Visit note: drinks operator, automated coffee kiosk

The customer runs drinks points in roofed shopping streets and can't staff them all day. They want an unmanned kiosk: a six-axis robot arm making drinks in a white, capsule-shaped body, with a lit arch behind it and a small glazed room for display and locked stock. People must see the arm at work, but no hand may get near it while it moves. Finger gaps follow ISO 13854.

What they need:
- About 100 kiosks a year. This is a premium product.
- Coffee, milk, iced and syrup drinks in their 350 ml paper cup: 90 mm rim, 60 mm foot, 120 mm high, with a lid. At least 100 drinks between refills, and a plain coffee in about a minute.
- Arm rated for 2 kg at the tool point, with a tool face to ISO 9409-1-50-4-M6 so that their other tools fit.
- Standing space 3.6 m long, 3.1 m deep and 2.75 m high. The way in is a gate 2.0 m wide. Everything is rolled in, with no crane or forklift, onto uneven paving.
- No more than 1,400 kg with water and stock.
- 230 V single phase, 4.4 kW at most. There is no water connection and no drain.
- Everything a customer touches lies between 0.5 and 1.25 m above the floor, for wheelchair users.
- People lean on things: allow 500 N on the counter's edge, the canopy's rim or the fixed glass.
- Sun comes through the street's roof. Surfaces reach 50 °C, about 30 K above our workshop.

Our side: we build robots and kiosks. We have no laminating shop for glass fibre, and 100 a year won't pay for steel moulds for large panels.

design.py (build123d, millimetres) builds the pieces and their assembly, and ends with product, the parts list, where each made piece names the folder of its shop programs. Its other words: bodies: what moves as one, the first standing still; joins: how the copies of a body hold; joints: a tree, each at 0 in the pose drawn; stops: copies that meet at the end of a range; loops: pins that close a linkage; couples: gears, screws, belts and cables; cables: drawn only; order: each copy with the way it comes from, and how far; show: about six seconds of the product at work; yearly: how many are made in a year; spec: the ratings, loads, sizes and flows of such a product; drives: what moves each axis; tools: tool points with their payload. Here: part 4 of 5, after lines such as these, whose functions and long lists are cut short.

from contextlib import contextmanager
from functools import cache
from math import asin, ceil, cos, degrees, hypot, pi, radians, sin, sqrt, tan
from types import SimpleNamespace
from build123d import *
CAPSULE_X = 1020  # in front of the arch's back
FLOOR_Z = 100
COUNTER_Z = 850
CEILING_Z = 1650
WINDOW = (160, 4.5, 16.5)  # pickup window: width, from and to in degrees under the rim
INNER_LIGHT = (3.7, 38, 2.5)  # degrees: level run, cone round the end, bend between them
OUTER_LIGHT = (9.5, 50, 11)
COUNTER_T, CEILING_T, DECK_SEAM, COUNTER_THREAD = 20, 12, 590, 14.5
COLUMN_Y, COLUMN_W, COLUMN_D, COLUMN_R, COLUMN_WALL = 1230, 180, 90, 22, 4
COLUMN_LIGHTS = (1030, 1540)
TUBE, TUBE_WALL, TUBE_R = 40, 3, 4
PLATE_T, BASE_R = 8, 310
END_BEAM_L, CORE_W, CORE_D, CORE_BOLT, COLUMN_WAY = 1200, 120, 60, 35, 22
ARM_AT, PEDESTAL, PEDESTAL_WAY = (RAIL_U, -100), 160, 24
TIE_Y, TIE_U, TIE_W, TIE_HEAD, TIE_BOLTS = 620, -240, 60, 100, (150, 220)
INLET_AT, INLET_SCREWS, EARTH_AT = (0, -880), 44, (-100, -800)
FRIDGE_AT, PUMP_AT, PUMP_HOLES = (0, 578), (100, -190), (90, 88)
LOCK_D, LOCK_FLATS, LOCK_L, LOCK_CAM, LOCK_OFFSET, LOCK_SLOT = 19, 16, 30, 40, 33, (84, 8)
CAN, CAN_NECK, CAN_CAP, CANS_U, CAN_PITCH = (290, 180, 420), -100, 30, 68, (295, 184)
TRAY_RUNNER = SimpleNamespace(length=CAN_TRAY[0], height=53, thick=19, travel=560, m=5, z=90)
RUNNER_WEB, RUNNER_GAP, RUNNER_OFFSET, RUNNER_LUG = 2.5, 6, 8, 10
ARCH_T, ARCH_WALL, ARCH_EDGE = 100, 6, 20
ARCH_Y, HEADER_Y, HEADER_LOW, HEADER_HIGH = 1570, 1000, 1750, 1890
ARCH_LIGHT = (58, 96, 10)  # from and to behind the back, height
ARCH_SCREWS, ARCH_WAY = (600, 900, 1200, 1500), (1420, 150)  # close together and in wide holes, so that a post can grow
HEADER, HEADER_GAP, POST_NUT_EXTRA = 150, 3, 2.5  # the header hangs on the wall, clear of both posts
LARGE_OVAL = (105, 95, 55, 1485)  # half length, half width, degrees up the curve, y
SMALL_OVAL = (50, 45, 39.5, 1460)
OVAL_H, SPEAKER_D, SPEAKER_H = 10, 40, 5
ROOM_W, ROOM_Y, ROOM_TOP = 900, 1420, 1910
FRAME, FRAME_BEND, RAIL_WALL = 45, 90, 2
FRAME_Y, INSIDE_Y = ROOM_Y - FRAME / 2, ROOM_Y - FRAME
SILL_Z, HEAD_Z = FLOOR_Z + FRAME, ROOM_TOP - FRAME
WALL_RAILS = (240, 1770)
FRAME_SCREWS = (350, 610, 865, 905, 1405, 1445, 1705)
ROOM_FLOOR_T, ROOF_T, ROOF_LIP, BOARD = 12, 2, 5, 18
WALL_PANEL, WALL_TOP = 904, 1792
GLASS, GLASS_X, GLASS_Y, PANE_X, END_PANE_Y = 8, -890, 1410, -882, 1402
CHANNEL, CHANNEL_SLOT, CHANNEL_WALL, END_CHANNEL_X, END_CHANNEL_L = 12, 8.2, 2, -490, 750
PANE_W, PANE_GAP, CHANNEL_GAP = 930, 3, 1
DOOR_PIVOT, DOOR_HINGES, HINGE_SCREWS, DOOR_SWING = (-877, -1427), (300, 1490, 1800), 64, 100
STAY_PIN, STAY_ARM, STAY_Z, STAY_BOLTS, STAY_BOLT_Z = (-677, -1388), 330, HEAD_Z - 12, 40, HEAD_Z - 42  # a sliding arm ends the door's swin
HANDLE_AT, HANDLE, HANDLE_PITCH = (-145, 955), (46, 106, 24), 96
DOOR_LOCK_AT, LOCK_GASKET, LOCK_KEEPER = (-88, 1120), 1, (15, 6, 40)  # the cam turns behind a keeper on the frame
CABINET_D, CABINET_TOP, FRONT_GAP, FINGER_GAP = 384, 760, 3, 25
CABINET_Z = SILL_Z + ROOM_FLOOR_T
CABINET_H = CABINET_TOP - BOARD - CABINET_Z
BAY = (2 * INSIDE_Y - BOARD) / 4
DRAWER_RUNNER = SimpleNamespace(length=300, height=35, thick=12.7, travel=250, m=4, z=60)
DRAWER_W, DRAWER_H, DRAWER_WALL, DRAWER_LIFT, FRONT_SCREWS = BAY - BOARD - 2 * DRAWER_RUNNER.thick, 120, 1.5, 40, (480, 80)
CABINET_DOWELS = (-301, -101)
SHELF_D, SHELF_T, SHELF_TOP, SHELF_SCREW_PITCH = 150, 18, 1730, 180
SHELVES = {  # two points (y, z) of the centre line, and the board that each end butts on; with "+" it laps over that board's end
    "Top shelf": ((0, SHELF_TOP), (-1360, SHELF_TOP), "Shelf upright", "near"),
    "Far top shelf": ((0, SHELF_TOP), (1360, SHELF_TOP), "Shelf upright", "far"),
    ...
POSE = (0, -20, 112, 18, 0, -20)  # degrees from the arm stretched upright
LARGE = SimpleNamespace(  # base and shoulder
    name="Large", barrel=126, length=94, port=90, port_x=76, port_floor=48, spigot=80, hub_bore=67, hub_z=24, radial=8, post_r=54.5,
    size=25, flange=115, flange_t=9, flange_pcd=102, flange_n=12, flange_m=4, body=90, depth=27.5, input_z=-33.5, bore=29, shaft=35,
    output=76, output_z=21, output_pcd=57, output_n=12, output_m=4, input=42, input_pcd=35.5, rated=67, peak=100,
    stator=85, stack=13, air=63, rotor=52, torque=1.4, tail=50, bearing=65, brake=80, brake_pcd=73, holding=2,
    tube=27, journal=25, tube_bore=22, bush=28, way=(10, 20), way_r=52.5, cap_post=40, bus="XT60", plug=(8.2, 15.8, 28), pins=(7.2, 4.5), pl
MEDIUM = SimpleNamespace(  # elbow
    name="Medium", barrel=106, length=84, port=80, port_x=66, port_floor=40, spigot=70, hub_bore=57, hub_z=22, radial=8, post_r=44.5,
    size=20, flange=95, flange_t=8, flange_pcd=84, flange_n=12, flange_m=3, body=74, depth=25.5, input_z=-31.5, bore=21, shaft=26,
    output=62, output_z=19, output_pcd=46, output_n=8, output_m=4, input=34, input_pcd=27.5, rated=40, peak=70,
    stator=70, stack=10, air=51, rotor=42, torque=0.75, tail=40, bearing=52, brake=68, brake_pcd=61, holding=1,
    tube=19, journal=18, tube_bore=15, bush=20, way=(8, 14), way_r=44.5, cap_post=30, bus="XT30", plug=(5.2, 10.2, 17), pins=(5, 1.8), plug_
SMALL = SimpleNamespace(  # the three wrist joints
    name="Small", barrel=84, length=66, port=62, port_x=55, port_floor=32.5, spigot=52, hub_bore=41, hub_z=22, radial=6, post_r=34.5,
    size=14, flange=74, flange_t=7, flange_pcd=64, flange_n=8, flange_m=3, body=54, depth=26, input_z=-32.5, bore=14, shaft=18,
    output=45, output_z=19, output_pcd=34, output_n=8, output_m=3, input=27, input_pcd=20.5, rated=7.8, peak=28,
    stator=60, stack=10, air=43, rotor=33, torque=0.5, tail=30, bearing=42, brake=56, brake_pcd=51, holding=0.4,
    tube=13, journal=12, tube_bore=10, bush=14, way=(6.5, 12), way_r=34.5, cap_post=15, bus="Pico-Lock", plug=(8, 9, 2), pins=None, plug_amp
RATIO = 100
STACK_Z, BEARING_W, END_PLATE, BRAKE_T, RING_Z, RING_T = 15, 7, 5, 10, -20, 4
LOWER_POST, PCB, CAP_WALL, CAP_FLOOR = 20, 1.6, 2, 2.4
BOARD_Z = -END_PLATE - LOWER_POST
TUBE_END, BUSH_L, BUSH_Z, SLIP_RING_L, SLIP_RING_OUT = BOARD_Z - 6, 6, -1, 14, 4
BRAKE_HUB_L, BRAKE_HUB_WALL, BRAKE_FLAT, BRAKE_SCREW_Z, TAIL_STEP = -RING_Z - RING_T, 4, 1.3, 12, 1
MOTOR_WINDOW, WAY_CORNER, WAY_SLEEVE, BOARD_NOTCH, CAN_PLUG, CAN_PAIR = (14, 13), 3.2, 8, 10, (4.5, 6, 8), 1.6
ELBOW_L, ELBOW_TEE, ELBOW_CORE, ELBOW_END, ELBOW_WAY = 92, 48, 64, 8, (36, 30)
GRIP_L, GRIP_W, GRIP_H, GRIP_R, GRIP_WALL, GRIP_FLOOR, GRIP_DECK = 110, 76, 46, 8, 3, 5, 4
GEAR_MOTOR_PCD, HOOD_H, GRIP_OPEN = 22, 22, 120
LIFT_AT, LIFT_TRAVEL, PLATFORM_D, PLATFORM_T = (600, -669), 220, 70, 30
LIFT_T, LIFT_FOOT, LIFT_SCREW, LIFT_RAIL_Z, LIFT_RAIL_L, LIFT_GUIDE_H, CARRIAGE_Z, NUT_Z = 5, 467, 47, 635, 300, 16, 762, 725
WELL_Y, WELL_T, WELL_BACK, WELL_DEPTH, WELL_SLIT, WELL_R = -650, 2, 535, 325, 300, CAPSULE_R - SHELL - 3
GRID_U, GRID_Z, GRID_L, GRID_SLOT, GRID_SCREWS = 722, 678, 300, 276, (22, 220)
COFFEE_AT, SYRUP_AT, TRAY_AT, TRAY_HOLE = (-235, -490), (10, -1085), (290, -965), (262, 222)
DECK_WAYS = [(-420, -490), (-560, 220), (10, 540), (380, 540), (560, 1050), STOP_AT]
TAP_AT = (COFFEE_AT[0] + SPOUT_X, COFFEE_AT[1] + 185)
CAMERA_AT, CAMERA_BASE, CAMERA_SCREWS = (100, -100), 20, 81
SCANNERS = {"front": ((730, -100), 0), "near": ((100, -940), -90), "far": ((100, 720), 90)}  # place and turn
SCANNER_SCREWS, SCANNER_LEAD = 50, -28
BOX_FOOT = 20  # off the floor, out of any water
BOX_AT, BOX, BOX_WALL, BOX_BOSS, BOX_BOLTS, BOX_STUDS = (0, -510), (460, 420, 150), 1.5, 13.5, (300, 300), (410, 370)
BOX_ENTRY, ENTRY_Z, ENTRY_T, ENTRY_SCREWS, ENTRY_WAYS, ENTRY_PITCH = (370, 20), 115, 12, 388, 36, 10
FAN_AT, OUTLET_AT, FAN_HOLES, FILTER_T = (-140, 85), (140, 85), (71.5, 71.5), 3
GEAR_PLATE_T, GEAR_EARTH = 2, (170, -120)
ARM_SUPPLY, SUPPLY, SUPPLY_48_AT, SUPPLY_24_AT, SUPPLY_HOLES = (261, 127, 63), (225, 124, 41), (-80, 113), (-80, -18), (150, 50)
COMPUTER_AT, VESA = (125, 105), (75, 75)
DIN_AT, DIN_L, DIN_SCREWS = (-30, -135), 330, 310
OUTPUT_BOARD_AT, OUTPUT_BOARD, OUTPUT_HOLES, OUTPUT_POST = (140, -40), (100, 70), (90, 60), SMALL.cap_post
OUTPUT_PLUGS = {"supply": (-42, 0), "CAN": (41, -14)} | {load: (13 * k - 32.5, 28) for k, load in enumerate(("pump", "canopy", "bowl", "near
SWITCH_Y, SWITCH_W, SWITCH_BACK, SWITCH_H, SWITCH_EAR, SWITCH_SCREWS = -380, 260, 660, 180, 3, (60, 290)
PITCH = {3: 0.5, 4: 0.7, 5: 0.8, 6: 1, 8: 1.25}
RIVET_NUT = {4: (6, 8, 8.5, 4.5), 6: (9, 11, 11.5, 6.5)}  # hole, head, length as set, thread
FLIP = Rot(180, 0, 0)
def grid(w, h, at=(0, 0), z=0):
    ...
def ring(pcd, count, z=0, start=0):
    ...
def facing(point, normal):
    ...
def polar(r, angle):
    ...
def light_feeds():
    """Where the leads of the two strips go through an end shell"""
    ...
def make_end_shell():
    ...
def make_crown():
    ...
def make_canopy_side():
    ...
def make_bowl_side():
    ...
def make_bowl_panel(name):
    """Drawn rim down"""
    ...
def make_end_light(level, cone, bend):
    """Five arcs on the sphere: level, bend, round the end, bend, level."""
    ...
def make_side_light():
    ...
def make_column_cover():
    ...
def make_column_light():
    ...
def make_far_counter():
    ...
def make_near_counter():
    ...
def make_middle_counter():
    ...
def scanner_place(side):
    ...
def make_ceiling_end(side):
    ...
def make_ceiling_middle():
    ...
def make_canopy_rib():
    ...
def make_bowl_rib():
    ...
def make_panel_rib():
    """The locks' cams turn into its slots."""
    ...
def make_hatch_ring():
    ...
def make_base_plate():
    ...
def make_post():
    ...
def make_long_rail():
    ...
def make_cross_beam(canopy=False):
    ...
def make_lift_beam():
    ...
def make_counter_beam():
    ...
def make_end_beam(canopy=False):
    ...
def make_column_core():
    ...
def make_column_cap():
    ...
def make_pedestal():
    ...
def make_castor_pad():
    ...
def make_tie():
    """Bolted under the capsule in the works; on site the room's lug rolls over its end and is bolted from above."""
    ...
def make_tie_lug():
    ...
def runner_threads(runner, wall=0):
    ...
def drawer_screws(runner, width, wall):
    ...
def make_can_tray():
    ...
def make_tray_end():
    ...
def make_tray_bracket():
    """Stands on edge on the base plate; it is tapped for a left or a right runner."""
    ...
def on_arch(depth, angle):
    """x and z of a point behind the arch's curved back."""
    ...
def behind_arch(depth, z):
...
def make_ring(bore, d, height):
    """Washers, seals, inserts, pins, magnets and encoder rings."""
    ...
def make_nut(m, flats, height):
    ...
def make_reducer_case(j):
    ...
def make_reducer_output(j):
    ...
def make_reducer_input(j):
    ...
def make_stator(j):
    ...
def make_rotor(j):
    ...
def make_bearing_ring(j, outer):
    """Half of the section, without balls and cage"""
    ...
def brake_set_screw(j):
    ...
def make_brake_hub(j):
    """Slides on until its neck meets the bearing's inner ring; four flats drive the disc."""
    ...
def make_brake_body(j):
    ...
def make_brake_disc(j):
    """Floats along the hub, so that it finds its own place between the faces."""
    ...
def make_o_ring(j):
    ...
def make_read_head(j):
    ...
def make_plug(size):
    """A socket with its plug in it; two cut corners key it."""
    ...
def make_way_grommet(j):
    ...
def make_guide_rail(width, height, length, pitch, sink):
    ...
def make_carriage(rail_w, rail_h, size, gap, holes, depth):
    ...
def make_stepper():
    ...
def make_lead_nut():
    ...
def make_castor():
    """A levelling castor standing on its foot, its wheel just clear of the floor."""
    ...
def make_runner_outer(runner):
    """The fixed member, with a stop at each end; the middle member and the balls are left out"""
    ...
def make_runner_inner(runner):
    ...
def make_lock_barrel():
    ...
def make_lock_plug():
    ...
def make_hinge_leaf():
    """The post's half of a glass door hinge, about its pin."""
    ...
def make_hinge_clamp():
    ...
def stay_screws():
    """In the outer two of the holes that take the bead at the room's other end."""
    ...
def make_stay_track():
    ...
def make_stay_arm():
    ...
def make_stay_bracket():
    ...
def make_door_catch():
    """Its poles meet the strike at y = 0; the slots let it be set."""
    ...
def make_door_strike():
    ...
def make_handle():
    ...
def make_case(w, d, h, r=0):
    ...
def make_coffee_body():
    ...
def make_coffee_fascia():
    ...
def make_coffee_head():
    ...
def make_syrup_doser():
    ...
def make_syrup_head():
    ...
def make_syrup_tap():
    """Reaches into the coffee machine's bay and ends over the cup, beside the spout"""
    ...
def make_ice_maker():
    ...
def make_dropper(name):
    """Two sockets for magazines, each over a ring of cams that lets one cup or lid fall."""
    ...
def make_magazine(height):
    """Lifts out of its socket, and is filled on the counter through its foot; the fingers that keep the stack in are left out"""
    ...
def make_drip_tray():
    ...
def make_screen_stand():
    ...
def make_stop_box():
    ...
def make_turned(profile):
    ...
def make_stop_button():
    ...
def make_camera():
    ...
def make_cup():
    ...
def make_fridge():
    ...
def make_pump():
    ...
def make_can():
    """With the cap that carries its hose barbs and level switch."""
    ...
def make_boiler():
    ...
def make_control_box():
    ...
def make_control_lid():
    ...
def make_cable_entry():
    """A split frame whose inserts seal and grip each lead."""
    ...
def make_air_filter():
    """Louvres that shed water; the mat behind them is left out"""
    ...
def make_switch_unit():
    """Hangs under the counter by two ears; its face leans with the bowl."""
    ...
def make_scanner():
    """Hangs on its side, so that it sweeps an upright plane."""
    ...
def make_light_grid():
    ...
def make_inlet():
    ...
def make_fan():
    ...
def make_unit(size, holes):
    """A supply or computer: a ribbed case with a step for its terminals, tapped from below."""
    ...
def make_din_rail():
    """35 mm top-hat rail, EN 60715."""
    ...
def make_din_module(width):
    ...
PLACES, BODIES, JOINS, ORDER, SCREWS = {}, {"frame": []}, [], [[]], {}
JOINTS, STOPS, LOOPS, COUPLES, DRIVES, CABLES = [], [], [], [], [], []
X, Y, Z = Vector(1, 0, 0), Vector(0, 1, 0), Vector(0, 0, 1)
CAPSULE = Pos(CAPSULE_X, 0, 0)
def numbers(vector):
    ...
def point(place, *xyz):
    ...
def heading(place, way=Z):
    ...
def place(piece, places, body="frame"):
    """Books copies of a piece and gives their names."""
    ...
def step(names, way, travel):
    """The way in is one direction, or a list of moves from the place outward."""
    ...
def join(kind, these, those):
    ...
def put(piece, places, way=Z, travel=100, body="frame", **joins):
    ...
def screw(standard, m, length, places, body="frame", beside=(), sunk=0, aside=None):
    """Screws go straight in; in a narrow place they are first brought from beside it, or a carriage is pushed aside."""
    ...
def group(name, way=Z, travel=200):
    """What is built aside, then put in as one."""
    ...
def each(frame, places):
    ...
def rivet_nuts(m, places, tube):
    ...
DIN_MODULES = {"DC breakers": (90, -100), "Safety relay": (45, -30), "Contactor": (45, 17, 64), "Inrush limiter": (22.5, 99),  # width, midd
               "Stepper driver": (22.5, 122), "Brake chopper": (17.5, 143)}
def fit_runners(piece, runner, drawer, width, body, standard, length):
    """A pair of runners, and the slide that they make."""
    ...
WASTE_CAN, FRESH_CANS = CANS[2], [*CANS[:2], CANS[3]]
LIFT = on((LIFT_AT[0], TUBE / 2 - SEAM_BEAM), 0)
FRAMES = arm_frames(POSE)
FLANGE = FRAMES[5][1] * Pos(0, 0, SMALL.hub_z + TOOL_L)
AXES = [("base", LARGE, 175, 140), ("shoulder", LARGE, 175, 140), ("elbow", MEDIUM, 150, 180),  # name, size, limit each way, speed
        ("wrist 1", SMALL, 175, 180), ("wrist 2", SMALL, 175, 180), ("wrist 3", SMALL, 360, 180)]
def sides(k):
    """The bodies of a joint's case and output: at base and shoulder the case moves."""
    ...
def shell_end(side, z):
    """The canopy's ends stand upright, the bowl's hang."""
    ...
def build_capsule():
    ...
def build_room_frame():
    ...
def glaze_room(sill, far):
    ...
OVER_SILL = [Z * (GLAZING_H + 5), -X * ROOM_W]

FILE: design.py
def line_room(sills):
    floor, walls = [name for y in (-INSIDE_Y, 0) for name in put("Floor panel", Pos(0, y, SILL_Z), OVER_SILL, glue=sills)], []
    for k, name in enumerate(("Near wall", "Middle wall", "Far wall"), -1):
        walls += put(name, Plane.YZ.location, X)
        screw("ISO7380", 6, 30, [facing((BOARD, y, z), X) for y in wall_bolts(k) for z in WALL_RAILS if z < HEADER_LOW or abs(y) > HEADER_Y])
    return floor, walls


def fit_drawer(body, at, front):
    fit_runners("Drawer runner", DRAWER_RUNNER, at, DRAWER_W, body, "WOOD", 16)
    with group(body, -X, 320):
        put("Drawer box", at, body=body)
        put(front, at * DRAWER_FRONT, -X, 20, body)
        screw("TAPPING", 4.2, 16, each(at * DRAWER_FRONT, front_screws(-DRAWER_WALL)), body)
    screw("ISO7380", 4, 6, each(at, drawer_screws(DRAWER_RUNNER, DRAWER_W, DRAWER_WALL)), body, [Z * CABINET_H, -X * ROOM_W])

def furnish_room(floor, walls):
    ends, dowels = [k * BAY for k in range(-2, 3)], {}
    uprights = put("Cabinet upright", [Pos(0, y, CABINET_Z) * Rot(90, 0, 0) for y in ends], OVER_SILL)
    for y, upright in zip(ends, uprights):
        join("glue", [upright], [floor[y > 0]])
        if y:
            dowels[y] = put("Wood dowel", [Pos(x, y, CABINET_TOP - BOARD - 18) for x in CABINET_DOWELS], travel=25, glue=[upright])
    for k, (bay, row) in enumerate(((0, 0), (0, 1), (1, 0), (1, 1), (2, 0), (3, 0)), 1):
        fit_drawer(f"drawer {k}", drawer_place(ends[bay] + BAY / 2, row), "Half front" if bay < 2 else "Tall front")
    tops, cheeks = [], {}
    for s, side, at in ((-1, "near", Pos(-CABINET_D - BOARD, 0, 0) * Rot(0, 0, 180)), (1, "far", Pos())):
        tops += put("Cabinet top", at * Pos(0, 0, CABINET_TOP - BOARD), travel=30, glue=dowels[s * BAY] + dowels[2 * s * BAY] + [uprights[2]])
        cheeks[side], = put("Shelf side", Pos(0, s * (INSIDE_Y - SHELF_T / 2), 0), -X, 200, glue=tops[-1:])
        screw("TAPPING", 4.8, 60, [facing((-FRAME / 2, s * ROOM_Y, z), Y * s) for z in FRAME_SCREWS])
    for name, (a, b, *hosts) in SHELVES.items():
        neighbours = [(cheeks | {"cabinet": tops[b[0] > 0]}).get(host, host + "-1") for host in hosts if host[0] != "+"]
        put(name, shelf(name)[0], -X, 200, glue=neighbours + [walls[round((a[0] + b[0]) / 2 / WALL_PANEL) + 1]])
    screw("WOOD", 4, 60, [shelf(name)[0] * p * Pos(0, 0, BOARD) for name in SHELVES for p in shelf_screws(name)])
    put("Vase", Pos(-92, -825, SHELVES["Shelf B"][0][1] + SHELF_T / 2), -X, 200, rests=["Shelf B-1"])
    for name, x, y in (("Water boiler", -275, -700), ("Grinder", -250, -70), ("Flask", -270, 1270)):
        put(name, Pos(x, y, CABINET_TOP), -X, 300, rests=[tops[y > 0]])


def hang_door():
    put("Door catch", CATCH, -X)
    screw("ISO7380", 3, 8, each(CATCH, catch_screws(3)))
    rivet_nuts(4, each(Pos(GLASS_X, -GLASS_Y, 0), HINGE_NUTS), ["Corner post-1"])
    door, pivots = Pos(0, -GLASS_Y, 0), [Pos(*DOOR_PIVOT, z) for z in DOOR_HINGES]
    with group("door", -Y):
        glass = put("Door", door, body="door")
        put("Door strike", CATCH, Y, 10, "door", glue=glass)
        for pivot in pivots:
            hinge = place("Hinge leaf", pivot) + place("Hinge clamp", pivot, "door")
            step(hinge, -X, 40)
            join("clamp", hinge[1:], glass)
        put("Handle", door * Pos(HANDLE_AT[0], -GLASS / 2, HANDLE_AT[1]) * Rot(90, 0, 0), -Y, body="door")
        put("Nylon washer", each(door, handle_bolts(GLASS / 2)), Y, 10, "door")
        screw("ISO7380", 6, 20, each(door, handle_bolts(GLASS / 2 + 1.6)), "door")
        inside = DOOR_LOCK * Pos(0, 0, -GLASS - 2 * LOCK_GASKET)
        put("Lock gasket", DOOR_LOCK * Pos(0, 0, -LOCK_GASKET), -Y, 10, "door")
        barrel = put("Lock barrel", DOOR_LOCK, -Y, 40, "door")
        put("Lock gasket", inside, Y, 40, "door")
        put("Lock barrel nut", inside * FLIP, Y, 40, "door")
        plug = put("Lock plug", DOOR_LOCK, Y, 40, "door lock")
    screw("ISO7380", 4, 14, [p * facing((GLASS_X - DOOR_PIVOT[0], 3, s * HINGE_SCREWS / 2), -Y) for p in pivots for s in (-1, 1)])
    JOINTS.append({"name": "door", "type": "hinge", "on": "frame", "moves": "door", "at": numbers(pivots[1].position), "axis": [0, 0, -1], "range": [0, DOOR_SWING], "holds_by": "hand"})
    JOINTS.append({"name": "door lock", "type": "hinge", "on": "door", "moves": "door lock", "at": numbers(point(DOOR_LOCK, 0, 0, -LOCK_L / 2)),
                   "axis": numbers(heading(DOOR_LOCK)), "range": [0, 90], "holds_by": plug + barrel})
    pin = Pos(*STAY_PIN, STAY_Z)
    stay = place("Stay track", Pos()) + place("Stay arm", pin, "stay") + place("Stay bracket", Pos(), "door")
    step(stay, Y, 60)
    screw("ISO7380", 4, 20, stay_screws(), beside=[Y * 100, Z * 200])
    put("Nylon washer", each(door, stay_bolts(-GLASS / 2)), -Y, 10, "door")
    screw("ISO7380", 6, 20, each(door, stay_bolts(-GLASS / 2 - 1.6)), "door")
    JOINTS.append({"name": "stay", "type": "hinge", "on": "door", "moves": "stay", "at": numbers(point(pin, 0, 0, -14)), "axis": [0, 0, 1]})
    LOOPS.append({"between": ["frame", "stay"], "type": "slot", "at": numbers(point(pin, STAY_ARM, 0, 5)), "axis": [0, 0, 1], "along": [1, 0, 0]})
    STOPS.extend([{"joint": "door", "at": 0, "between": ["Door strike-1", "Door catch-1"]}, {"joint": "door", "at": DOOR_SWING, "between": stay[1::-1]}])


def build_arch():
    header = put("Arch header", Pos(), X, 200)
    screw("ISO7380", 6, 35, header_bolts(BOARD + TUBE_WALL), sunk=HEADER)
    put("Header light", Pos(), glue=header)
    for side, s in (("Near", -1), ("Far", 1)):
        with group(side.lower() + " post", X):
            post = put(side + " post", Pos())
            put("Post rivet nut", post_holes(s)[0][0], -X, 20, crimp=post)
            put(side + " edge light", Pos(), Y * s, 300, glue=post)
            put(side + " ear light", Pos(), (Z - Y * s).normalized(), glue=post)
            for name, oval in (("Large oval", LARGE_OVAL), ("Small oval", SMALL_OVAL)):
                at = oval_place(oval, s)
                with group(f"{side} {name}".lower(), heading(at), 30):
                    put("Loudspeaker", at * Pos(0, 0, 0.5), -heading(at), 30, glue=put(name, at))
                screw("TAPPING", 2.9, 13, each(at, oval_screws()))
        screw("ISO4762", 6, 20, [facing((-TUBE_WALL, s * FRAME_Y, z), -X) for z in ARCH_SCREWS], sunk=FRAME)


def build_kiosk():
    build_capsule()
    with group("room", -X, 500):
        near, far, sills, heads = build_room_frame()
        floor, walls = line_room(sills)
        build_arch()
        furnish_room(floor, walls)
        glaze_room(sills[0], far[0])
        hang_door()
        for y, frame in ((-ROOM_Y / 2, near), (ROOM_Y / 2, far)):
            put("Roof panel", Pos(0, y, ROOM_TOP), travel=150, glue=heads + frame)
    screw("ISO4762", 8, 16, [Pos(x, y, FLOOR_Z) for x in TIE_BOLTS for y in (-TIE_Y, TIE_Y)])


# ---------------------------------------------------------------- cables and hoses

LANE_Z = FLOOR_Z + BOX_FOOT + ENTRY_Z
LANES = [BOX_AT[1] + ENTRY_PITCH * (k - (ENTRY_WAYS - 1) / 2) for k in range(ENTRY_WAYS)]
ARM_LANES = LANES[9:12]


def gear_point(x, y, z):
    return BOX_AT[0] + x, BOX_AT[1] + y, FLOOR_Z + BOX_FOOT + BOX_BOSS + GEAR_PLATE_T + z


def terminal(name, x=0, side=1, copy=1):
    return gear_point(DIN_AT[0] + DIN_MODULES[name][copy] + x, DIN_AT[1] + side * 32, 52)


def computer_port(y):
    return gear_point(COMPUTER_AT[0] + 62, COMPUTER_AT[1] + y, 25)


def cable(d, finish, corners, riding=0):
    """A run through corners, each rounded, of which the last may ride on the tray; its cores, ties, plugs and the sealant in its hole are left out"""
    spots, bodies = [point(CAPSULE, *c) for c in corners], ["frame"] * (len(corners) - riding) + ["tray"] * riding
    through = []
    for k, (a, b) in enumerate(zip(spots, spots[1:])):
        way, cut = (b - a).normalized(), min(4.5 * d, 0.49 * (b - a).length)
        through += [[body, numbers(p), numbers(way)] for body, p in zip(bodies[k:], (a + way * cut * (k > 0), b - way * cut * (k < len(spots) - 2)))]
    CABLES.append({"d": d, "finish": finish, "through": through})


def wire_arm():
    """From board to board through each hollow joint and cable way: two loose, fine-stranded cores and a CAN pair, which share out a joint's twist
    over the whole bore and the loop under the cap. Their braided sleeves and ties are left out"""
    def spot(body, frame, at, way):
        return [body, numbers(point(frame, *at)), numbers(heading(frame, way))]

    def backward(run):
        return [[body, at, [-v for v in way]] for body, at, way in run[::-1]]

    def loop(k, plug, lane, x, y):
        """Out of a plug, across under the cap, and down again at x, y."""
        j, case, own = AXES[k][1], FRAMES[k][0], sides(k)[0]
        board, r = BOARD_Z - PCB - j.length, 3.3 * max(j.core, CAN_PAIR)
        u, v = board_plugs(j)[plug + " CAN" * (lane < 0)]
        v, height = (-v, CAN_PLUG[2]) if lane < 0 else ((lane - 0.5) * (j.pins[0] if j.pins else 2), j.plug[2])
        way, top = Vector(x - u, y - v).normalized(), board - max(j.plug[2], CAN_PLUG[2]) - 0.6
        if j.pins or lane < 0:
            start = [spot(own, case, (u, v, z), -Z) for z in (board - height, top)] + [spot(own, case, Vector(u, v, top - r) + way * r, way)]
        else:  # a wrist's power plugs lie flat
            start, top = [spot(own, case, (u + j.plug[0] / 2, v, board - height / 2), X)], top if plug == "bore" else board
        return start + [spot(own, case, Vector(x, y, top - r) - way * r, way), spot(own, case, (x, y, top), Z)]

    def bore(k, lane):
        j, case, (own, other) = AXES[k][1], FRAMES[k][0], sides(k)
        x, y = polar(0.6 * max(j.core, CAN_PAIR), 180 - 120 * lane)
        heights = ((own, TUBE_END - SLIP_RING_OUT - j.length), (other, TUBE_END + SLIP_RING_L - j.length), (other, hub_floor(j) + 3))
        return loop(k, "bore", lane, x, y) + [spot(body, case, (x, y, z), Z) for body, z in heights[::1 if k == 5 else 2]]

    def port(k, lane):
        j, case, own = AXES[k][1], FRAMES[k][0], sides(k)[0]
        y = lane * (j.core + 0.2)
        return loop(k, "port", lane, j.way_r, y) + [spot(own, case, (j.way_r, y, -j.length / 2 - 13), Z), spot(own, case, (j.way_r + 13, y, -j.length / 2), X)]

    for lane, finish in ((1, "orange plastic"), (0, "black plastic"), (-1, "violet plastic")):  # plus, minus, CAN
        y, source = 3 * lane, computer_port(-38) if lane < 0 else terminal("Contactor", 6 * lane, copy=2)
        feed = [spot("frame", CAPSULE, at, way) for at, way in (
            (source, Z), ((source[0] - 30, source[1], LANE_Z), -X), ((-190, ARM_LANES[lane], LANE_Z), -X), ((-255, ARM_LANES[lane], LANE_Z), -X),
            ((-300, -550 + y, 300), Z), ((-100, -400 + y, 640), (X + Y).normalized()), ((170, ARM_AT[1] + y, 760), Z), ((230, ARM_AT[1] + y, 803), X),
            ((ARM_AT[0], ARM_AT[1] + y, 835), Z))]
        tee_z = MEDIUM.hub_z + ELBOW_TEE
        elbow = [spot("forearm", FRAMES[2][1], (0, y, tee_z - 25), Z), spot("forearm", FRAMES[2][1], (25, y, tee_z), X)]
        runs = [feed + backward(bore(0, lane)), port(0, lane) + backward(bore(1, lane)), port(1, lane) + backward(port(2, lane)),
                bore(2, lane) + elbow + backward(port(3, lane)), bore(3, lane) + backward(port(4, lane)), bore(4, lane) + backward(port(5, lane)),
                bore(5, lane)[:-2], bore(5, lane)[-2:] + [spot("hand", FLANGE, (0, y, GRIP_H - 36), Z)]]
        CABLES.extend({"d": CAN_PAIR if lane < 0 else AXES[min(k, 5)][1].core, "finish": finish, "through": run} for k, run in enumerate(runs))
    for k, ((_, j, _, _), (case, _)) in enumerate(zip(AXES, FRAMES)):
        own, board = sides(k)[0], BOARD_Z - j.length
        for x in (-2, 0, 2):  # three phases
            phase = [spot(own, case, (x, j.stator / 2 - 3, STACK_Z - 3 - j.length), Y), spot(own, case, (x, j.post_r, 4 - j.length), -Z),
                     spot(own, case, (x, j.post_r, -END_PLATE - 2 - j.length), -Z), spot(own, case, (2 * x, -board_plugs(j)["motor"][1], board), -Z)]
            CABLES.append({"d": 1.8, "finish": "red plastic", "through": phase})
        for x in (-1, 1):
            brake = [spot(own, case, (x, -board_plugs(j)["brake"][1], z), -Z) for z in (-END_PLATE - BRAKE_T - j.length, board)]
            CABLES.append({"d": 1.2, "finish": "blue plastic", "through": brake})


def output_plug(name):
    return gear_point(OUTPUT_BOARD_AT[0] + OUTPUT_PLUGS[name][0], OUTPUT_BOARD_AT[1] + OUTPUT_PLUGS[name][1], OUTPUT_POST + PCB)


def supply_terminal(volts, y):
    (u, v), (length, _, height) = (SUPPLY_48_AT, ARM_SUPPLY) if volts == 48 else (SUPPLY_24_AT, SUPPLY)
    return gear_point(u + length / 2 - 8.5, v + y, height / 2)


def wire_control_box():
    breaker = lambda k, side, x=0: terminal("DC breakers", 18 * (k - 2) + x, side)
    links = [(supply_terminal(48, 50), supply_terminal(24, 35)),
             (supply_terminal(48, -30), breaker(4, 1)), (breaker(4, -1), terminal("Inrush limiter", 0, -1)), (terminal("Inrush limiter"), terminal("Contactor", 14)),
             (terminal("Contactor", 14, -1), terminal("Contactor", 14, -1, 2)), (terminal("Contactor", 18, 1, 2), terminal("Brake chopper")),
             (terminal("Contactor", 12, 1, 2), breaker(3, 1)), (breaker(3, -1), terminal("Stepper driver", 6, -1)),
             *[(supply_terminal(24, -15 * k), breaker(k, 1)) for k in range(3)],
             (breaker(0, -1), output_plug("supply")), (breaker(1, -1), computer_port(-45)), (breaker(2, -1, -3), terminal("Safety relay", -18, -1)),
             (breaker(2, -1, 3), terminal("Contactor", -14)), (terminal("Contactor", -14, -1), terminal("Contactor", -14, -1, 2)),
             *[(terminal("Safety relay", 6 + 6 * copy, -1), terminal("Contactor", 0, -1, copy)) for copy in (1, 2)],  # coil and mirror contact
             (computer_port(-30), output_plug("CAN")), (computer_port(-24), terminal("Stepper driver", 5)), (computer_port(-18), terminal("Safety relay", -12, -1)),
             (output_plug("fan"), gear_point(BOX[0] / 2 - 24, FAN_AT[0] + 34, 105))]
    for a, b in links:
        cable(4, "black rubber", [a, (*a[:2], LANE_Z + 18), (*b[:2], LANE_Z + 18), b])


def wire_kiosk():
    high, lanes = 700, [y for y in LANES if y not in ARM_LANES]

    def leave(start, u=-340):
        """Out through the next free insert of the cable entry."""
        lane = lanes.pop(0)
        return [start, (*start[:2], LANE_Z), (-190, lane, LANE_Z), (u, lane, LANE_Z)]

    def rise(start, z=high, u=-340):
        run = leave(start, u)
        return run + [(*run[-1][:2], z)]

    up_to = lambda at: [(*at, high), (*at, COUNTER_Z)]
    switch = lambda y, z: [(SWITCH_BACK, SWITCH_Y + y, z), (SWITCH_BACK - 200, SWITCH_Y + y, z)]
    coffee, ice, cups, lids, screen, stop = DECK_WAYS
    cable(10, "black rubber", switch(-100, 680) + [(420, -560, 360), (INLET_AT[0] + 200, INLET_AT[1], 360), (*INLET_AT, 360), (*INLET_AT, FLOOR_Z + 30)])
    cable(8, "black rubber", switch(-70, high) + up_to((coffee[0], coffee[1] - 11)))
    cable(7, "black rubber", switch(40, high) + [(-340, -280, high)] + up_to((ice[0], ice[1] - 7)))
    cable(7, "black rubber", switch(70, 680) + [(-340, -280, 680), (-340, FRIDGE_AT[1], 330), (-200, FRIDGE_AT[1], 330)])
    cable(7, "black rubber", rise(supply_terminal(48, 40), 680) + switch(-40, 680)[::-1])
    lug = [gear_point(GEAR_EARTH[0], GEAR_EARTH[1] - y, 3) for y in (20, 55)]
    stud = [(EARTH_AT[0], EARTH_AT[1] - y, FLOOR_Z + z) for y, z in ((60, 70), (60, 3), (20, 3))]
    cable(4, "green plastic", [(INLET_AT[0], INLET_AT[1] + 8, FLOOR_Z + z) for z in (30, 70)] + stud)
    cable(4, "green plastic", lug[:1] + leave(lug[1], -290) + [(-290, -800, LANE_Z)] + stud)
    cable(4, "green plastic", lug + [(*lug[1][:2], FLOOR_Z + BOX_FOOT + BOX[2])])
    for s, x in ((-1, -18), (1, -12)):
        bar = (GRID_U, WELL_Y + s * (WINDOW[0] / 2 + WELL_T + 12))
        cable(4, "yellow plastic", rise(terminal("Safety relay", x), 500) + [(GRID_U - 70, WELL_Y, 500), (*bar, 500), (*bar, GRID_Z - GRID_L / 2)])
    cable(5, "yellow plastic", rise(terminal("Safety relay", -6)) + [(-340, 450, high)] + up_to(stop))
    cable(5, "yellow plastic", rise(terminal("Safety relay", 0)) + switch(0, high)[::-1])
    column = lambda k, z=CEILING_Z + 150: [(polar(5.5, 72 * k)[0], polar(5.5, 72 * k)[1] - COLUMN_Y, level) for level in (high, z)]
    for k, side in enumerate(SCANNERS, 1):
        at = tuple(point(scanner_place(side), SCANNER_LEAD, 0, 0))[:2]
        cable(5, "yellow plastic", rise(terminal("Safety relay", 6 * k)) + column(k) + [(*at, CEILING_Z + 150), (*at, CEILING_Z)])
    cable(5, "grey plastic", rise(computer_port(54)) + column(0) + [(*CAMERA_AT, CEILING_Z + 150), (*CAMERA_AT, CEILING_Z)])
    for k, at in enumerate(((coffee[0] - 11, coffee[1] - 5), (ice[0] - 11, ice[1]), SYRUP_AT, cups, lids, screen)):
        cable(5, "grey plastic", rise(computer_port(7 * k)) + [(-340, at[1] - 90, high)] * (k > 2) + up_to(at))
    for x, (u, y) in ((-18, cups), (-12, lids)):
        cable(4, "black rubber", rise(terminal("Contactor", x, 1, 2)) + [(-340, 450, high)] + up_to((u, y + 8)))
    cable(4, "grey plastic", rise(terminal("Stepper driver", -4), 440) + [(LIFT_AT[0], -640, 440), (LIFT_AT[0], LIFT.position.Y + LIFT_SCREW + 21.15, 440)])
    cable(4, "grey plastic", rise(output_plug("pump"), 330) + [(PUMP_AT[0] - 40, PUMP_AT[1], 330), (PUMP_AT[0] - 40, PUMP_AT[1], FLOOR_Z + 73)])
    for plug, z, way_up in (("canopy", CEILING_Z, rise(output_plug("canopy")) + column(4)), ("bowl", COUNTER_Z, leave(output_plug("bowl")) + [(-340, -1000, 480)])):
        inner, outer = ([tuple(point(CAPSULE.inverse() * shell_end(-1, z) * feed, 0, 0, -depth)) for depth in (70, 0)] for feed in light_feeds())
        cable(3.5, "white plastic", way_up + inner)
        cable(3.5, "white plastic", inner[::-1] + outer)
    for y in (-COLUMN_Y, COLUMN_Y):
        low, top = ([(CORE_W / 2 + 18, y, z), (COLUMN_W / 2, y, z)] for z in COLUMN_LIGHTS)
        gap = (0, y + CORE_D / 2 + 3)
        cable(3.5, "white plastic", rise(output_plug("bowl")) + [(-340, y * 0.85, high), (*gap, high), (*gap, COUNTER_Z + 60), (CORE_W / 2 + 12, gap[1], COUNTER_Z + 120)] + low)
        cable(3.5, "white plastic", low[::-1] + top)

    def into_post(start, y):
        run = rise(start, 70, -BASE_R - 5)
        return run + [(150 - CAPSULE_X, run[-1][1], 70), (150 - CAPSULE_X, y, 70), (150 - CAPSULE_X, y, ARCH_WAY[1]), (ARCH_T / 2 - CAPSULE_X, y, ARCH_WAY[1])]

    for post, s in (("near", -1), ("far", 1)):
        spot = lambda at, depth: tuple(point(CAPSULE.inverse() * at, 0, 0, -depth))
        hollow = lambda angle, y=ARCH_WAY[0]: (on_arch(ARCH_T / 2, angle)[0] - CAPSULE_X, s * y, on_arch(ARCH_T / 2, angle)[1])
        edge, ear = ([spot(feed, 35), spot(feed, 0)] for feed in arch_feeds(s))
        small, large = ([spot(oval_place(oval, s), depth) for depth in (ARCH_T / 2, -0.5)] for oval in (SMALL_OVAL, LARGE_OVAL))
        cable(3.5, "white plastic", into_post(output_plug(post), s * ARCH_WAY[0] + 2) + edge)
        cable(3.5, "white plastic", edge[::-1] + [hollow(0), hollow(18), hollow(20, HEADER_Y + 40)] + ear)
        cable(3.5, "grey plastic", into_post(computer_port(3 * s - 55), s * ARCH_WAY[0] - 2) + [hollow(a, ARCH_WAY[0] + 30) for a in (0, 13, 26)] + small)
        cable(3.5, "grey plastic", small[::-1] + large)
    z = HEADER_HIGH + ARCH_LIGHT[2] / 2
    ear_x = behind_arch(ARCH_LIGHT[1], z)
    link = [(ear_x, -20), (ear_x + 25, -20), (ear_x + 25, 20), (BOARD + HEADER - TUBE_R, 20)]  # from the near ear's strip on to the header's
    cable(3.5, "white plastic", [(x - CAPSULE_X, y - HEADER_Y, z) for x, y in link])
    caps = [to_can(can, 0, -22, 640)[-2:] for can in (WASTE_CAN, *FRESH_CANS[::-1])]
    probe = [tuple(point(CAPSULE.inverse() * PLACES["Leak probe"][0], 0, 0, z)) for z in (500, 10)]
    cable(4, "grey plastic", rise(computer_port(46), 640) + [(-340, -240, 640)] + to_can(WASTE_CAN, 0, -22, 640), 2)  # level switches and leak probe
    for a, b in zip(caps, caps[1:] + [probe]):
        cable(4, "grey plastic", a[::-1] + b, 4)


def to_can(can, x, y, z):
    """Hung up over the middle of the tray's travel, so that it reaches the cap at both ends of it."""
    u, v, top = point(CAPSULE.inverse() * can, CAN_NECK, 0, CAN[2] + CAN_CAP) + Vector(x, y, 0)
    hook = u + TRAY_RUNNER.travel / 2 + 40
    return [(hook, -220, z + 10), (hook, v, z + 5), (u, v, z), (u, v, top)]


def plumb_kiosk():
    coffee, ice = DECK_WAYS[:2]
    pump = lambda y, z: [(PUMP_AT[0] + 50, PUMP_AT[1] + y, level) for level in (FLOOR_Z + 104, z)]
    down = lambda u, y, z: [(u, y, COUNTER_Z), (u, y, z)]
    for can in FRESH_CANS:
        cable(9.5, "blue plastic", pump(22, 670) + to_can(can, 0, 0, 660), 2)
    for at in ((coffee[0] + 7, coffee[1] + 7), (ice[0], ice[1] + 7)):
        cable(9.5, "blue plastic", pump(-22, 660) + [(-400, PUMP_AT[1] - 22, 660)] + down(*at, 660)[::-1])
    cable(6, "white plastic", [(-150, FRIDGE_AT[1], FLOOR_Z + 510), (-150, FRIDGE_AT[1], 720), (-420, 300, 720)] + down(coffee[0] - 8, coffee[1] + 7, 720)[::-1])
    cable(10, "white plastic", down(*SYRUP_AT, 730) + [(*TAP_AT, 730), (*TAP_AT, COUNTER_Z - COUNTER_T - 12)])  # four syrup lines in one sleeve
    cable(20, "grey plastic", [(TRAY_AT[0] - 100, TRAY_AT[1], z) for z in (COUNTER_Z - 60, 710)] + to_can(WASTE_CAN, 12, 0, 680), 2)
    for at, y in (((coffee[0] + 11, coffee[1] - 4), -7), ((ice[0] + 11, ice[1] - 2), 9)):  # drains
        cable(9.5, "grey plastic", down(*at, 735) + [(at[0], -220, 730)] + to_can(WASTE_CAN, -14, y, 705), 2)


build_kiosk()
wire_arm()
wire_control_box()
wire_kiosk()
plumb_kiosk()


# ---------------------------------------------------------------- the list of pieces

def made(material, finish, folder=None):
    return {"folder": folder, "material": material, "finish": finish}


def bought(name, material, finish, grams, **more):
    return {"bought": name, "material": material, "finish": finish, "grams": grams} | more


def threads(places, m, depth):
    return [{"male": False, "d": m, "pitch": PITCH[m], "from": numbers(p.position), "to": numbers(point(p, 0, 0, -depth))} for p in places]


def standoff(length, stud):
    return bought(f"male-female hexagon standoff M3 x {length} + {stud}, 5.5 across flats, brass", "brass", "brass", length / 5,
                  threads=threads([Pos(0, 0, length)], 3, 7) + [{"male": True, "d": 3, "pitch": 0.5, "from": [0, 0, 0], "to": [0, 0, -stud]}])


def rivet_nut(m, kind="for walls of 1.5 to 3.5 mm", extra=0):
    hole, _, length, thread = RIVET_NUT[m]
    return bought(f"countersunk blind rivet nut M{m}, steel, hole {hole}, {kind}", "steel", "zinc steel", round(m ** 3 / 60, 1),
                  threads=threads([Pos(0, 0, thread - length - extra)], m, thread))


def grommet(hole):
    return bought(f"push-in sleeve grommet for a {hole} mm hole", "rubber EPDM", "black rubber", hole / 20)


def runner_inner(name, runner, grams):
    return bought(name, "steel", "zinc steel", grams, threads=threads(runner_threads(runner), runner.m, runner.thick - RUNNER_GAP))


def light_grid(half):
    return bought(f"safety light curtain {half}, type 4, 14 mm resolution, {GRID_L} long, 24 V 3 W", "aluminium", "yellow paint", 300,
                  threads=threads([p * FLIP for p in grid(*GRID_SCREWS)], 4, 8))


def strip(metres):
    """Strips that butt are fed through couplers in their ends, which are left out"""
    return bought(f"LED neon strip in a PVC jacket, cyan, 24 V {round(4.8 * metres)} W, {metres} m", "PVC", "#30f0e0 plastic", round(330 * metres))


def glass(size, finish="clear"):
    return {"bought": f"toughened glass {size} x 8, edges ground", "material": "glass", "finish": finish}


def joint_pieces(j):
    by_size = lambda *grams: grams[(LARGE, MEDIUM, SMALL).index(j)]
    reducer = f"strain wave reducer, hollow unit {j.size}, {RATIO} to 1, {j.rated} N m, bore {j.bore}"
    motor = f"frameless torque motor {j.stator} x {j.stack}, bore {j.rotor}, 48 V, {j.torque} N m"
    bearing = f"thin section bearing {j.tail} x {j.bearing} x {BEARING_W}, radial"
    brake = f"slim spring-applied brake {j.holding} N m, 48 V 5 W, floating disc"
    pieces = {
        "housing": made("aluminium A356", ARM_GREY),
        "hub": made(ALUMINIUM, "aluminium"),
        "rotor shaft": made("steel C45", "blackened steel"),
        "bearing plate": made(ALUMINIUM, "aluminium"),
        "cable tube": made(ALUMINIUM, "aluminium"),
        "driver board": made("FR4", "green"),
        "cap": made("resin", "#767d7a paint"),
        "reducer": bought(reducer, "alloy steel", "grey steel", by_size(1428, 938, 483)),
        "reducer output": bought(reducer, "bearing steel", "bright steel", by_size(420, 276, 142), threads=threads(ring(j.output_pcd, j.output_n, j.output_z), j.output_m, 1.5 * j.output_m + 1)),
        "wave generator": bought(reducer, "alloy steel", "bright steel", by_size(200, 120, 74), threads=threads([p * FLIP for p in ring(j.input_pcd, 6, j.input_z)], 3, 5)),
        "stator": bought(motor, "laminated silicon steel and copper", "copper", by_size(332, 193, 140)),
        "rotor": bought(motor, "steel ring with neodymium magnets", "nickel", by_size(116, 62, 54)),
        "bearing outer": bought(bearing, "bearing steel", "ground steel", by_size(27, 17, 14)),
        "bearing inner": bought(bearing, "bearing steel", "ground steel", by_size(24, 15, 12)),
        "brake": bought(brake, "steel", "blackened steel", by_size(180, 130, 100)),
        "brake disc": bought(brake, "steel", "steel", by_size(15, 10, 8)),
        "brake hub": bought(f"four-flat hub for a slim brake, bore {j.tail - TAIL_STEP}, tapped M3", "steel", "steel", by_size(66, 54, 41), threads=threads([brake_set_screw(j)], 3, BRAKE_HUB_WALL)),
        "motor encoder ring": bought(f"magnetic encoder ring {j.tail - TAIL_STEP} x {j.tail + 4}, absolute 17 bit", "steel", "dark grey plastic", by_size(11, 9, 7)),
        "output encoder ring": bought(f"magnetic encoder ring {j.journal} x {j.input - 3}, absolute 19 bit", "steel", "dark grey plastic", by_size(19, 12, 9)),
        "read head": bought(f"two-track read head matched to concentric rings of {j.tail + 4} and {j.input - 3}, SPI, 3.3 V", "epoxy", "black plastic", 2),
        "lip seal": bought(f"lip sealing ring {j.flange} x {j.barrel - 5} x 4", "rubber NBR", "black rubber", 5),
        "tube bush": bought(f"wrapped plain bush {j.journal} x {j.bush} x {BUSH_L}, steel backed, PTFE lined", "steel", "bronze", by_size(6, 3, 2)),
        "bus plug": bought(f"keyed two-pole power plug and board socket, {j.bus}, {j.plug_amps} A", "PA6", "yellow plastic", by_size(7, 2, 1)),
        "grommet": bought(f"split oval sleeve grommet for a slot of {j.way[0]} x {j.way[1]}", "rubber EPDM", "black rubber", 0.7),
        "O ring": {"bought": f"ORING {2 * seal_groove(j)[0]:.1f}x1.5", "material": "rubber NBR"},
    }
    return {f"{j.name} {name}": entry for name, entry in pieces.items()}


def with_folders(pieces):
    return {name: entry | {"folder": entry["folder"] or name.lower().replace(" ", "_")} if "folder" in entry else entry for name, entry in pieces.items()}


def copies(name, piece):
    return [at * piece for at in PLACES[name]]


STEEL, ALUMINIUM, STAINLESS = "mild steel S235", "aluminium 6061-T6", "stainless steel 304"
WHITE, SHELL_WHITE, ARM_GREY = "white paint", "#e9e8e8 plastic", "#9aa09d paint"
COFFEE = "bean-to-cup coffee machine with grinder, brewer, two boilers and grounds bin, 230 V 2000 W, with thermostat, thermal fuse and RS-232 remote control"
SYRUP = "four-channel syrup doser, 24 V 40 W"
TERMINAL = "order terminal with 13.3 inch touch screen and code reader, 24 V 20 W"
STOP = "emergency stop station, 40 mm head, twist release, 2 NC"
HINGE = "glass door clamp hinge for 8 mm, opens 180 degrees"
STAY = "overhead friction stay for a glass door, sliding arm 330, stops at 100 degrees"
STEPPER = "stepper motor 42 mm, 2 A, with absolute encoder, integral lead screw Tr8 x 8 x 300 and flange nut"
LIFT_GUIDE = "profile rail and carriage miniature 15, standard, 300 long"
JAW_GUIDE = "profile rail and carriage miniature 9, standard, 60 long"
GEAR_MOTOR = "servo gear motor 28 mm with encoder and CAN driver, 48 V, 60 rpm, 0.4 N m"
SWITCH_UNIT = "IP65 mains switch unit: lockable isolator 32 A, 30 mA earth leakage switch, four breakers, stop button 2 NC and reset key switch"
LOCK = "cam lock 19 x 30, cam 40, quarter turn, keyed alike"
HEAVY_RUNNER = "heavy ball-bearing drawer slide 53 x 680, 560 travel, 120 kg a pair, with hold-in detent"
LIGHT_RUNNER = "ball-bearing drawer slide 35 x 300, 250 travel, 25 kg a pair, with hold-in detent"


def reach(base, shoulder, elbow, wrist):
    """A taught point; the first and last wrist joints keep the cup upright."""
    angles = (base, shoulder, elbow, 180 - shoulder - elbow, wrist, -90)
    return {axis[0]: round(angle - drawn, 1) for axis, angle, drawn in zip(AXES, angles, POSE)}


BEFORE_SPOUT = reach(-12.8, 22.2, 128.9, 117.2)
SHOW = [
    {"move": reach(-10, -10, 112, 100) | {"lift": -80}, "seconds": 1},
    {"move": BEFORE_SPOUT | {"lift": -150}, "seconds": 0.9},
    {"move": reach(-42.8, 29.1, 118.6, 92.2) | {"lift": -LIFT_TRAVEL}, "seconds": 0.9},  # under the spout
    {"light": True, "seconds": 0.7},
    {"move": BEFORE_SPOUT | {"lift": -130}, "seconds": 1.2},
    {"move": reach(21.7, 25, 120, 100) | {"lift": -60}, "seconds": 0.8},  # clear of the coffee machine
    {"move": reach(21.7, 57.7, 56.8, 81.7) | {"lift": 0}, "seconds": 1},
    {"move": reach(21.7, 62.2, 57.8, 81.7), "seconds": 0.4},  # onto the lift
    {"move": {"grip": GRIP_OPEN}, "seconds": 0.4},
]

if __name__ == "__main__":
    assembly = Compound(children=[
        *copies("End shell", make_end_shell()),  # End shell
        *copies("Crown", make_crown()),  # Crown
        *copies("Canopy side", make_canopy_side()),  # Canopy side
        *copies("Bowl side", make_bowl_side()),  # Bowl side
        *copies("Service panel", make_bowl_panel("Service panel")),  # Service panel
        *copies("Front panel", make_bowl_panel("Front panel")),  # Front panel
        *copies("Lock barrel", make_lock_barrel()),  # Lock barrel
        *copies("Lock barrel nut", make_nut(LOCK_D, 22, 3)),  # Lock barrel nut
        *copies("Lock plug", make_lock_plug()),  # Lock plug
        *copies("Lock gasket", make_ring(LOCK_D + 0.4, 25, LOCK_GASKET)),  # Lock gasket
        *copies("Inner light", make_end_light(*INNER_LIGHT)),  # Inner light
        *copies("Outer light", make_end_light(*OUTER_LIGHT)),  # Outer light
        *copies("Side light", make_side_light()),  # Side light
        *copies("Column cover", make_column_cover()),  # Column cover
        *copies("Column light", make_column_light()),  # Column light
        *copies("Near counter", make_near_counter()),  # Near counter
        *copies("Middle counter", make_middle_counter()),  # Middle counter
        *copies("Far counter", make_far_counter()),  # Far counter
        *copies("Ceiling end", make_ceiling_end("far")),  # Ceiling end
        *copies("Near ceiling end", make_ceiling_end("near")),  # Near ceiling end
        *copies("Ceiling middle", make_ceiling_middle()),  # Ceiling middle
        *copies("Canopy rib", make_canopy_rib()),  # Canopy rib
        *copies("Bowl rib", make_bowl_rib()),  # Bowl rib
        *copies("Panel rib", make_panel_rib()),  # Panel rib
        *copies("Hatch ring", make_hatch_ring()),  # Hatch ring
        *copies("Base plate", make_base_plate()),  # Base plate
        *copies("Post", make_post()),  # Post
        *copies("Long rail", make_long_rail()),  # Long rail
        *copies("Cross beam", make_cross_beam()),  # Cross beam
        *copies("Lift beam", make_lift_beam()),  # Lift beam
        *copies("Counter beam", make_counter_beam()),  # Counter beam
        *copies("End beam", make_end_beam()),  # End beam
        *copies("Canopy beam", make_cross_beam(canopy=True)),  # Canopy beam
        *copies("Canopy end beam", make_end_beam(canopy=True)),  # Canopy end beam
        *copies("Column core", make_column_core()),  # Column core
        *copies("Column cap", make_column_cap()),  # Column cap
        *copies("Pedestal", make_pedestal()),  # Pedestal
        *copies("Tie", make_tie()),  # Tie
        *copies("Tie lug", make_tie_lug()),  # Tie lug
        *copies("Castor pad", make_castor_pad()),  # Castor pad
        *copies("Jack pad", make_jack_pad()),  # Jack pad
        *copies("Lock keeper", make_lock_keeper()),  # Lock keeper
        *copies("Castor", make_castor()),  # Castor
        *copies("Near post", make_near_post()),  # Near post
        *copies("Far post", make_far_post()),  # Far post
        *copies("Arch header", make_arch_header()),  # Arch header
        *copies("Near edge light", make_arch_light(1, -1)),  # Near edge light
        *copies("Far edge light", make_arch_light(1, 1)),  # Far edge light
        *copies("Near ear light", make_arch_light(0, -1)),  # Near ear light
        *copies("Far ear light", make_arch_light(0, 1)),  # Far ear light
        *copies("Header light", make_header_light()),  # Header light
        *copies("Large oval", make_oval(LARGE_OVAL)),  # Large oval
        *copies("Small oval", make_oval(SMALL_OVAL)),  # Small oval
        *copies("Loudspeaker", make_ring(0, SPEAKER_D, SPEAKER_H)),  # Loudspeaker
        *copies("End frame", make_end_frame()),  # End frame

        *copies("Room rail", make_room_rail()),  # Room rail
        *copies("Glazing rail", make_glazing_rail()),  # Glazing rail
        *copies("Wall rail", make_wall_rail()),  # Wall rail
        *copies("Floor bearer", make_floor_bearer()),  # Floor bearer
        *copies("Corner post", make_corner_post()),  # Corner post
        *copies("Floor panel", make_floor_panel()),  # Floor panel
        *copies("Roof panel", make_roof_panel()),  # Roof panel
        *copies("Near wall", make_wall_panel(-1)),  # Near wall
        *copies("Middle wall", make_wall_panel(0)),  # Middle wall
        *copies("Far wall", make_wall_panel(1)),  # Far wall
        *copies("Cabinet upright", make_cabinet_upright()),  # Cabinet upright
        *copies("Cabinet top", make_cabinet_top()),  # Cabinet top
        *copies("Tall front", make_cabinet_front(1)),  # Tall front
        *copies("Half front", make_cabinet_front(2)),  # Half front
        *copies("Drawer box", make_drawer_box()),  # Drawer box
        *copies("Drawer runner", make_runner_outer(DRAWER_RUNNER)),  # Drawer runner
        *copies("Drawer runner inner", make_runner_inner(DRAWER_RUNNER)),  # Drawer runner inner
        *copies("Wood dowel", make_ring(0, 6, 30)),  # Wood dowel
        *copies("Shelf side", make_shelf_side()),  # Shelf side
        *copies("Top shelf", make_shelf("Top shelf")),  # Top shelf
        *copies("Far top shelf", make_shelf("Far top shelf")),  # Far top shelf
        *copies("Shelf upright", make_shelf("Shelf upright")),  # Shelf upright
        *copies("Shelf A", make_shelf("Shelf A")),  # Shelf A
        *copies("Divider A", make_shelf("Divider A")),  # Divider A
        *copies("Shelf B", make_shelf("Shelf B")),  # Shelf B
        *copies("Divider B", make_shelf("Divider B")),  # Divider B
        *copies("Shelf C", make_shelf("Shelf C")),  # Shelf C
        *copies("Divider C", make_shelf("Divider C")),  # Divider C
        *copies("Divider D", make_shelf("Divider D")),  # Divider D
        *copies("Shelf D", make_shelf("Shelf D")),  # Shelf D
        *copies("Divider E", make_shelf("Divider E")),  # Divider E
        *copies("Divider F", make_shelf("Divider F")),  # Divider F
        *copies("Shelf E", make_shelf("Shelf E")),  # Shelf E
        *copies("Divider G", make_shelf("Divider G")),  # Divider G
        *copies("Shelf F", make_shelf("Shelf F")),  # Shelf F
        *copies("Divider H", make_shelf("Divider H")),  # Divider H
        *copies("Divider J", make_shelf("Divider J")),  # Divider J
        *copies("Divider K", make_shelf("Divider K")),  # Divider K
        *copies("Shelf G", make_shelf("Shelf G")),  # Shelf G
        *copies("Long channel", make_glazing_channel(PANE_W)),  # Long channel
        *copies("End channel", make_glazing_channel(END_CHANNEL_L)),  # End channel
        *copies("Long stop", make_glazing_stop(2 * INSIDE_Y)),  # Long stop
        *copies("End stop", make_glazing_stop(END_CHANNEL_L)),  # End stop
        *copies("Long bead", make_glazing_bead(PANE_W)),  # Long bead
        *copies("End bead", make_glazing_bead(END_CHANNEL_L)),  # End bead
        *copies("Clear pane", make_pane()),  # Clear pane
        *copies("Dark pane", make_pane()),  # Dark pane
        *copies("End pane", make_end_pane()),  # End pane
        *copies("Door", make_door()),  # Door
        *copies("Hinge leaf", make_hinge_leaf()),  # Hinge leaf
        *copies("Hinge clamp", make_hinge_clamp()),  # Hinge clamp
        *copies("Stay track", make_stay_track()),  # Stay track
        *copies("Stay arm", make_stay_arm()),  # Stay arm
        *copies("Stay bracket", make_stay_bracket()),  # Stay bracket
        *copies("Handle", make_handle()),  # Handle
        *copies("Sealing washer", make_ring(3.2, 7, 0.5)),  # Sealing washer
        *copies("Nylon washer", make_ring(6.4, 12, 1.6)),  # Nylon washer
        *copies("Door catch", make_door_catch()),  # Door catch
        *copies("Door strike", make_door_strike()),  # Door strike
        *copies("Vase", make_turned([(0, 0), (50, 0), (90, 95, 30), (32, 300, 80), (33, 315), (27, 315), (27, 200), (0, 200)])),  # Vase
        *copies("Flask", make_turned([(0, 0), (85, 0), (85, 190, 60), (40, 300, 20), (40, 350, 12), (0, 350)])),  # Flask
        *copies("Grinder", make_turned([(0, 0), (58, 0), (50, 340), (30, 370), (58, 440), (58, 530, 8), (0, 530)])),  # Grinder
        *copies("Water boiler", make_boiler()),  # Water boiler
        *copies("Coffee machine", make_coffee_body()),  # Coffee machine
        *copies("Coffee fascia", make_coffee_fascia()),  # Coffee fascia
        *copies("Coffee head", make_coffee_head()),  # Coffee head
        *copies("Syrup doser", make_syrup_doser()),  # Syrup doser
        *copies("Syrup head", make_syrup_head()),  # Syrup head
        *copies("Syrup tap", make_syrup_tap()),  # Syrup tap
        *copies("Ice maker", make_ice_maker()),  # Ice maker
        *copies("Cup dropper", make_dropper("Cup dropper")),  # Cup dropper
        *copies("Lid dropper", make_dropper("Lid dropper")),  # Lid dropper
        *copies("Cup magazine", make_magazine(475)),  # Cup magazine
        *copies("Lid magazine", make_magazine(235)),  # Lid magazine
        *copies("Drip tray", make_drip_tray()),  # Drip tray
        *copies("Order terminal", make_screen_stand()),  # Order terminal
        *copies("Touch screen", make_case(305, 190, 2, 4)),  # Touch screen
        *copies("Stop station", make_stop_box()),  # Stop station
        *copies("Stop button", make_stop_button()),  # Stop button
        *copies("Camera", make_camera()),  # Camera
        *copies("Safety scanner", make_scanner()),  # Safety scanner
        *copies("Cup", make_cup()),  # Cup
        *copies("Fridge", make_fridge()),  # Fridge
        *copies("Water bottle", make_can()),  # Water bottle
        *copies("Water pump", make_pump()),  # Water pump
        *copies("Waste can", make_can()),  # Waste can
        *copies("Can tray", make_can_tray()),  # Can tray
        *copies("Tray end", make_tray_end()),  # Tray end
        *copies("Tray bracket", make_tray_bracket()),  # Tray bracket
        *copies("Tray runner", make_runner_outer(TRAY_RUNNER)),  # Tray runner
        *copies("Tray runner inner", make_runner_inner(TRAY_RUNNER)),  # Tray runner inner
        *copies("Leak probe", make_case(30, 20, 10, 3)),  # Leak probe
        *copies("Control box", make_control_box()),  # Control box
        *copies("Control lid", make_control_lid()),  # Control lid
        *copies("Box spacer", make_ring(6.4, 12, BOX_FOOT)),  # Box spacer
        *copies("Cable entry", make_cable_entry()),  # Cable entry
        *copies("Air filter", make_air_filter()),  # Air filter
        *copies("Gear plate", make_gear_plate()),  # Gear plate
        *copies("Arm supply", make_unit(ARM_SUPPLY, SUPPLY_HOLES)),  # Arm supply
        *copies("Control supply", make_unit(SUPPLY, SUPPLY_HOLES)),  # Control supply
        *copies("Computer", make_unit((140, 130, 50), VESA)),  # Computer
        *copies("DIN rail", make_din_rail()),  # DIN rail
        *copies("Breaker block", make_switch_unit()),  # Breaker block
        *copies("Window stop button", make_stop_button()),  # Window stop button
        *copies("DC breakers", make_din_module(DIN_MODULES["DC breakers"][0])),  # DC breakers
        *copies("Brake chopper", make_din_module(DIN_MODULES["Brake chopper"][0])),  # Brake chopper
        *copies("Safety relay", make_din_module(DIN_MODULES["Safety relay"][0])),  # Safety relay
        *copies("Contactor", make_din_module(DIN_MODULES["Contactor"][0])),  # Contactor
        *copies("Inrush limiter", make_din_module(DIN_MODULES["Inrush limiter"][0])),  # Inrush limiter
        *copies("Stepper driver", make_din_module(DIN_MODULES["Stepper driver"][0])),  # Stepper driver
        *copies("Output board", make_output_board()),  # Output board
        *copies("Fan", make_fan()),  # Fan
        *copies("Mains inlet", make_inlet()),  # Mains inlet
        *copies("Lift plate", make_lift_plate()),  # Lift plate
        *copies("Lift carrier", make_lift_carrier()),  # Lift carrier
        *copies("Lift blade", make_lift_blade()),  # Lift blade
        *copies("Well floor", make_well_floor()),  # Well floor
        *copies("Near well side", make_well_side(-1)),  # Near well side
        *copies("Far well side", make_well_side(1)),  # Far well side
        *copies("Light grid", make_light_grid()),  # Light grid
        *copies("Light grid sender", make_light_grid()),  # Light grid sender
        *copies("Lift platform", make_lift_platform()),  # Lift platform
        *copies("Lift rail", make_guide_rail(15, 10, LIFT_RAIL_L, 40, 4.5)),  # Lift rail
        *copies("Lift carriage", make_carriage(15, 10, (42, 32, LIFT_GUIDE_H), 4, (20, 25), 4)),  # Lift carriage
        *copies("Lift motor", make_stepper()),  # Lift motor
        *copies("Lead screw", make_ring(0, 8, 330)),  # Lead screw
        *copies("Lead nut", make_lead_nut()),  # Lead nut
        *copies("Arm base", make_arm_base()),  # Arm base
        *copies("Large housing", make_housing(LARGE)),  # Large housing
        *copies("Large stator", make_stator(LARGE)),  # Large stator
        *copies("Large reducer", make_reducer_case(LARGE)),  # Large reducer
        *copies("Large reducer output", make_reducer_output(LARGE)),  # Large reducer output
        *copies("Large wave generator", make_reducer_input(LARGE)),  # Large wave generator
        *copies("Large rotor shaft", make_rotor_shaft(LARGE)),  # Large rotor shaft
        *copies("Large rotor", make_rotor(LARGE)),  # Large rotor
        *copies("Large hub", make_hub(LARGE)),  # Large hub
        *copies("Large lip seal", make_ring(LARGE.flange - 0.4, LARGE.barrel - 5, 4)),  # Large lip seal
        *copies("Large cable tube", make_cable_tube(LARGE)),  # Large cable tube
        *copies("Large bearing outer", make_bearing_ring(LARGE, True)),  # Large bearing outer
        *copies("Large bearing inner", make_bearing_ring(LARGE, False)),  # Large bearing inner
        *copies("Large bearing plate", make_bearing_plate(LARGE)),  # Large bearing plate
        *copies("Large O ring", make_o_ring(LARGE)),  # Large O ring
        *copies("Large brake", make_brake_body(LARGE)),  # Large brake
        *copies("Large brake disc", make_brake_disc(LARGE)),  # Large brake disc
        *copies("Large brake hub", make_brake_hub(LARGE)),  # Large brake hub
        *copies("Large motor encoder ring", make_ring(LARGE.tail - TAIL_STEP, LARGE.tail + 4, RING_T)),  # Large motor encoder ring
        *copies("Large output encoder ring", make_ring(LARGE.journal, LARGE.input - 3, RING_T)),  # Large output encoder ring
        *copies("Large driver board", make_driver_board(LARGE)),  # Large driver board
        *copies("Large read head", make_read_head(LARGE)),  # Large read head
        *copies("Large bus plug", make_plug(LARGE.plug)),  # Large bus plug
        *copies("Large tube bush", make_ring(LARGE.journal, LARGE.bush, BUSH_L)),  # Large tube bush
        *copies("Large grommet", make_way_grommet(LARGE)),  # Large grommet
        *copies("Large cap", make_cap(LARGE)),  # Large cap
        *copies("Medium housing", make_housing(MEDIUM)),  # Medium housing
        *copies("Medium stator", make_stator(MEDIUM)),  # Medium stator
        *copies("Medium reducer", make_reducer_case(MEDIUM)),  # Medium reducer
        *copies("Medium reducer output", make_reducer_output(MEDIUM)),  # Medium reducer output
        *copies("Medium wave generator", make_reducer_input(MEDIUM)),  # Medium wave generator
        *copies("Medium rotor shaft", make_rotor_shaft(MEDIUM)),  # Medium rotor shaft
        *copies("Medium rotor", make_rotor(MEDIUM)),  # Medium rotor
        *copies("Medium hub", make_hub(MEDIUM)),  # Medium hub
        *copies("Medium lip seal", make_ring(MEDIUM.flange - 0.4, MEDIUM.barrel - 5, 4)),  # Medium lip seal
        *copies("Medium cable tube", make_cable_tube(MEDIUM)),  # Medium cable tube
        *copies("Medium bearing outer", make_bearing_ring(MEDIUM, True)),  # Medium bearing outer
        *copies("Medium bearing inner", make_bearing_ring(MEDIUM, False)),  # Medium bearing inner
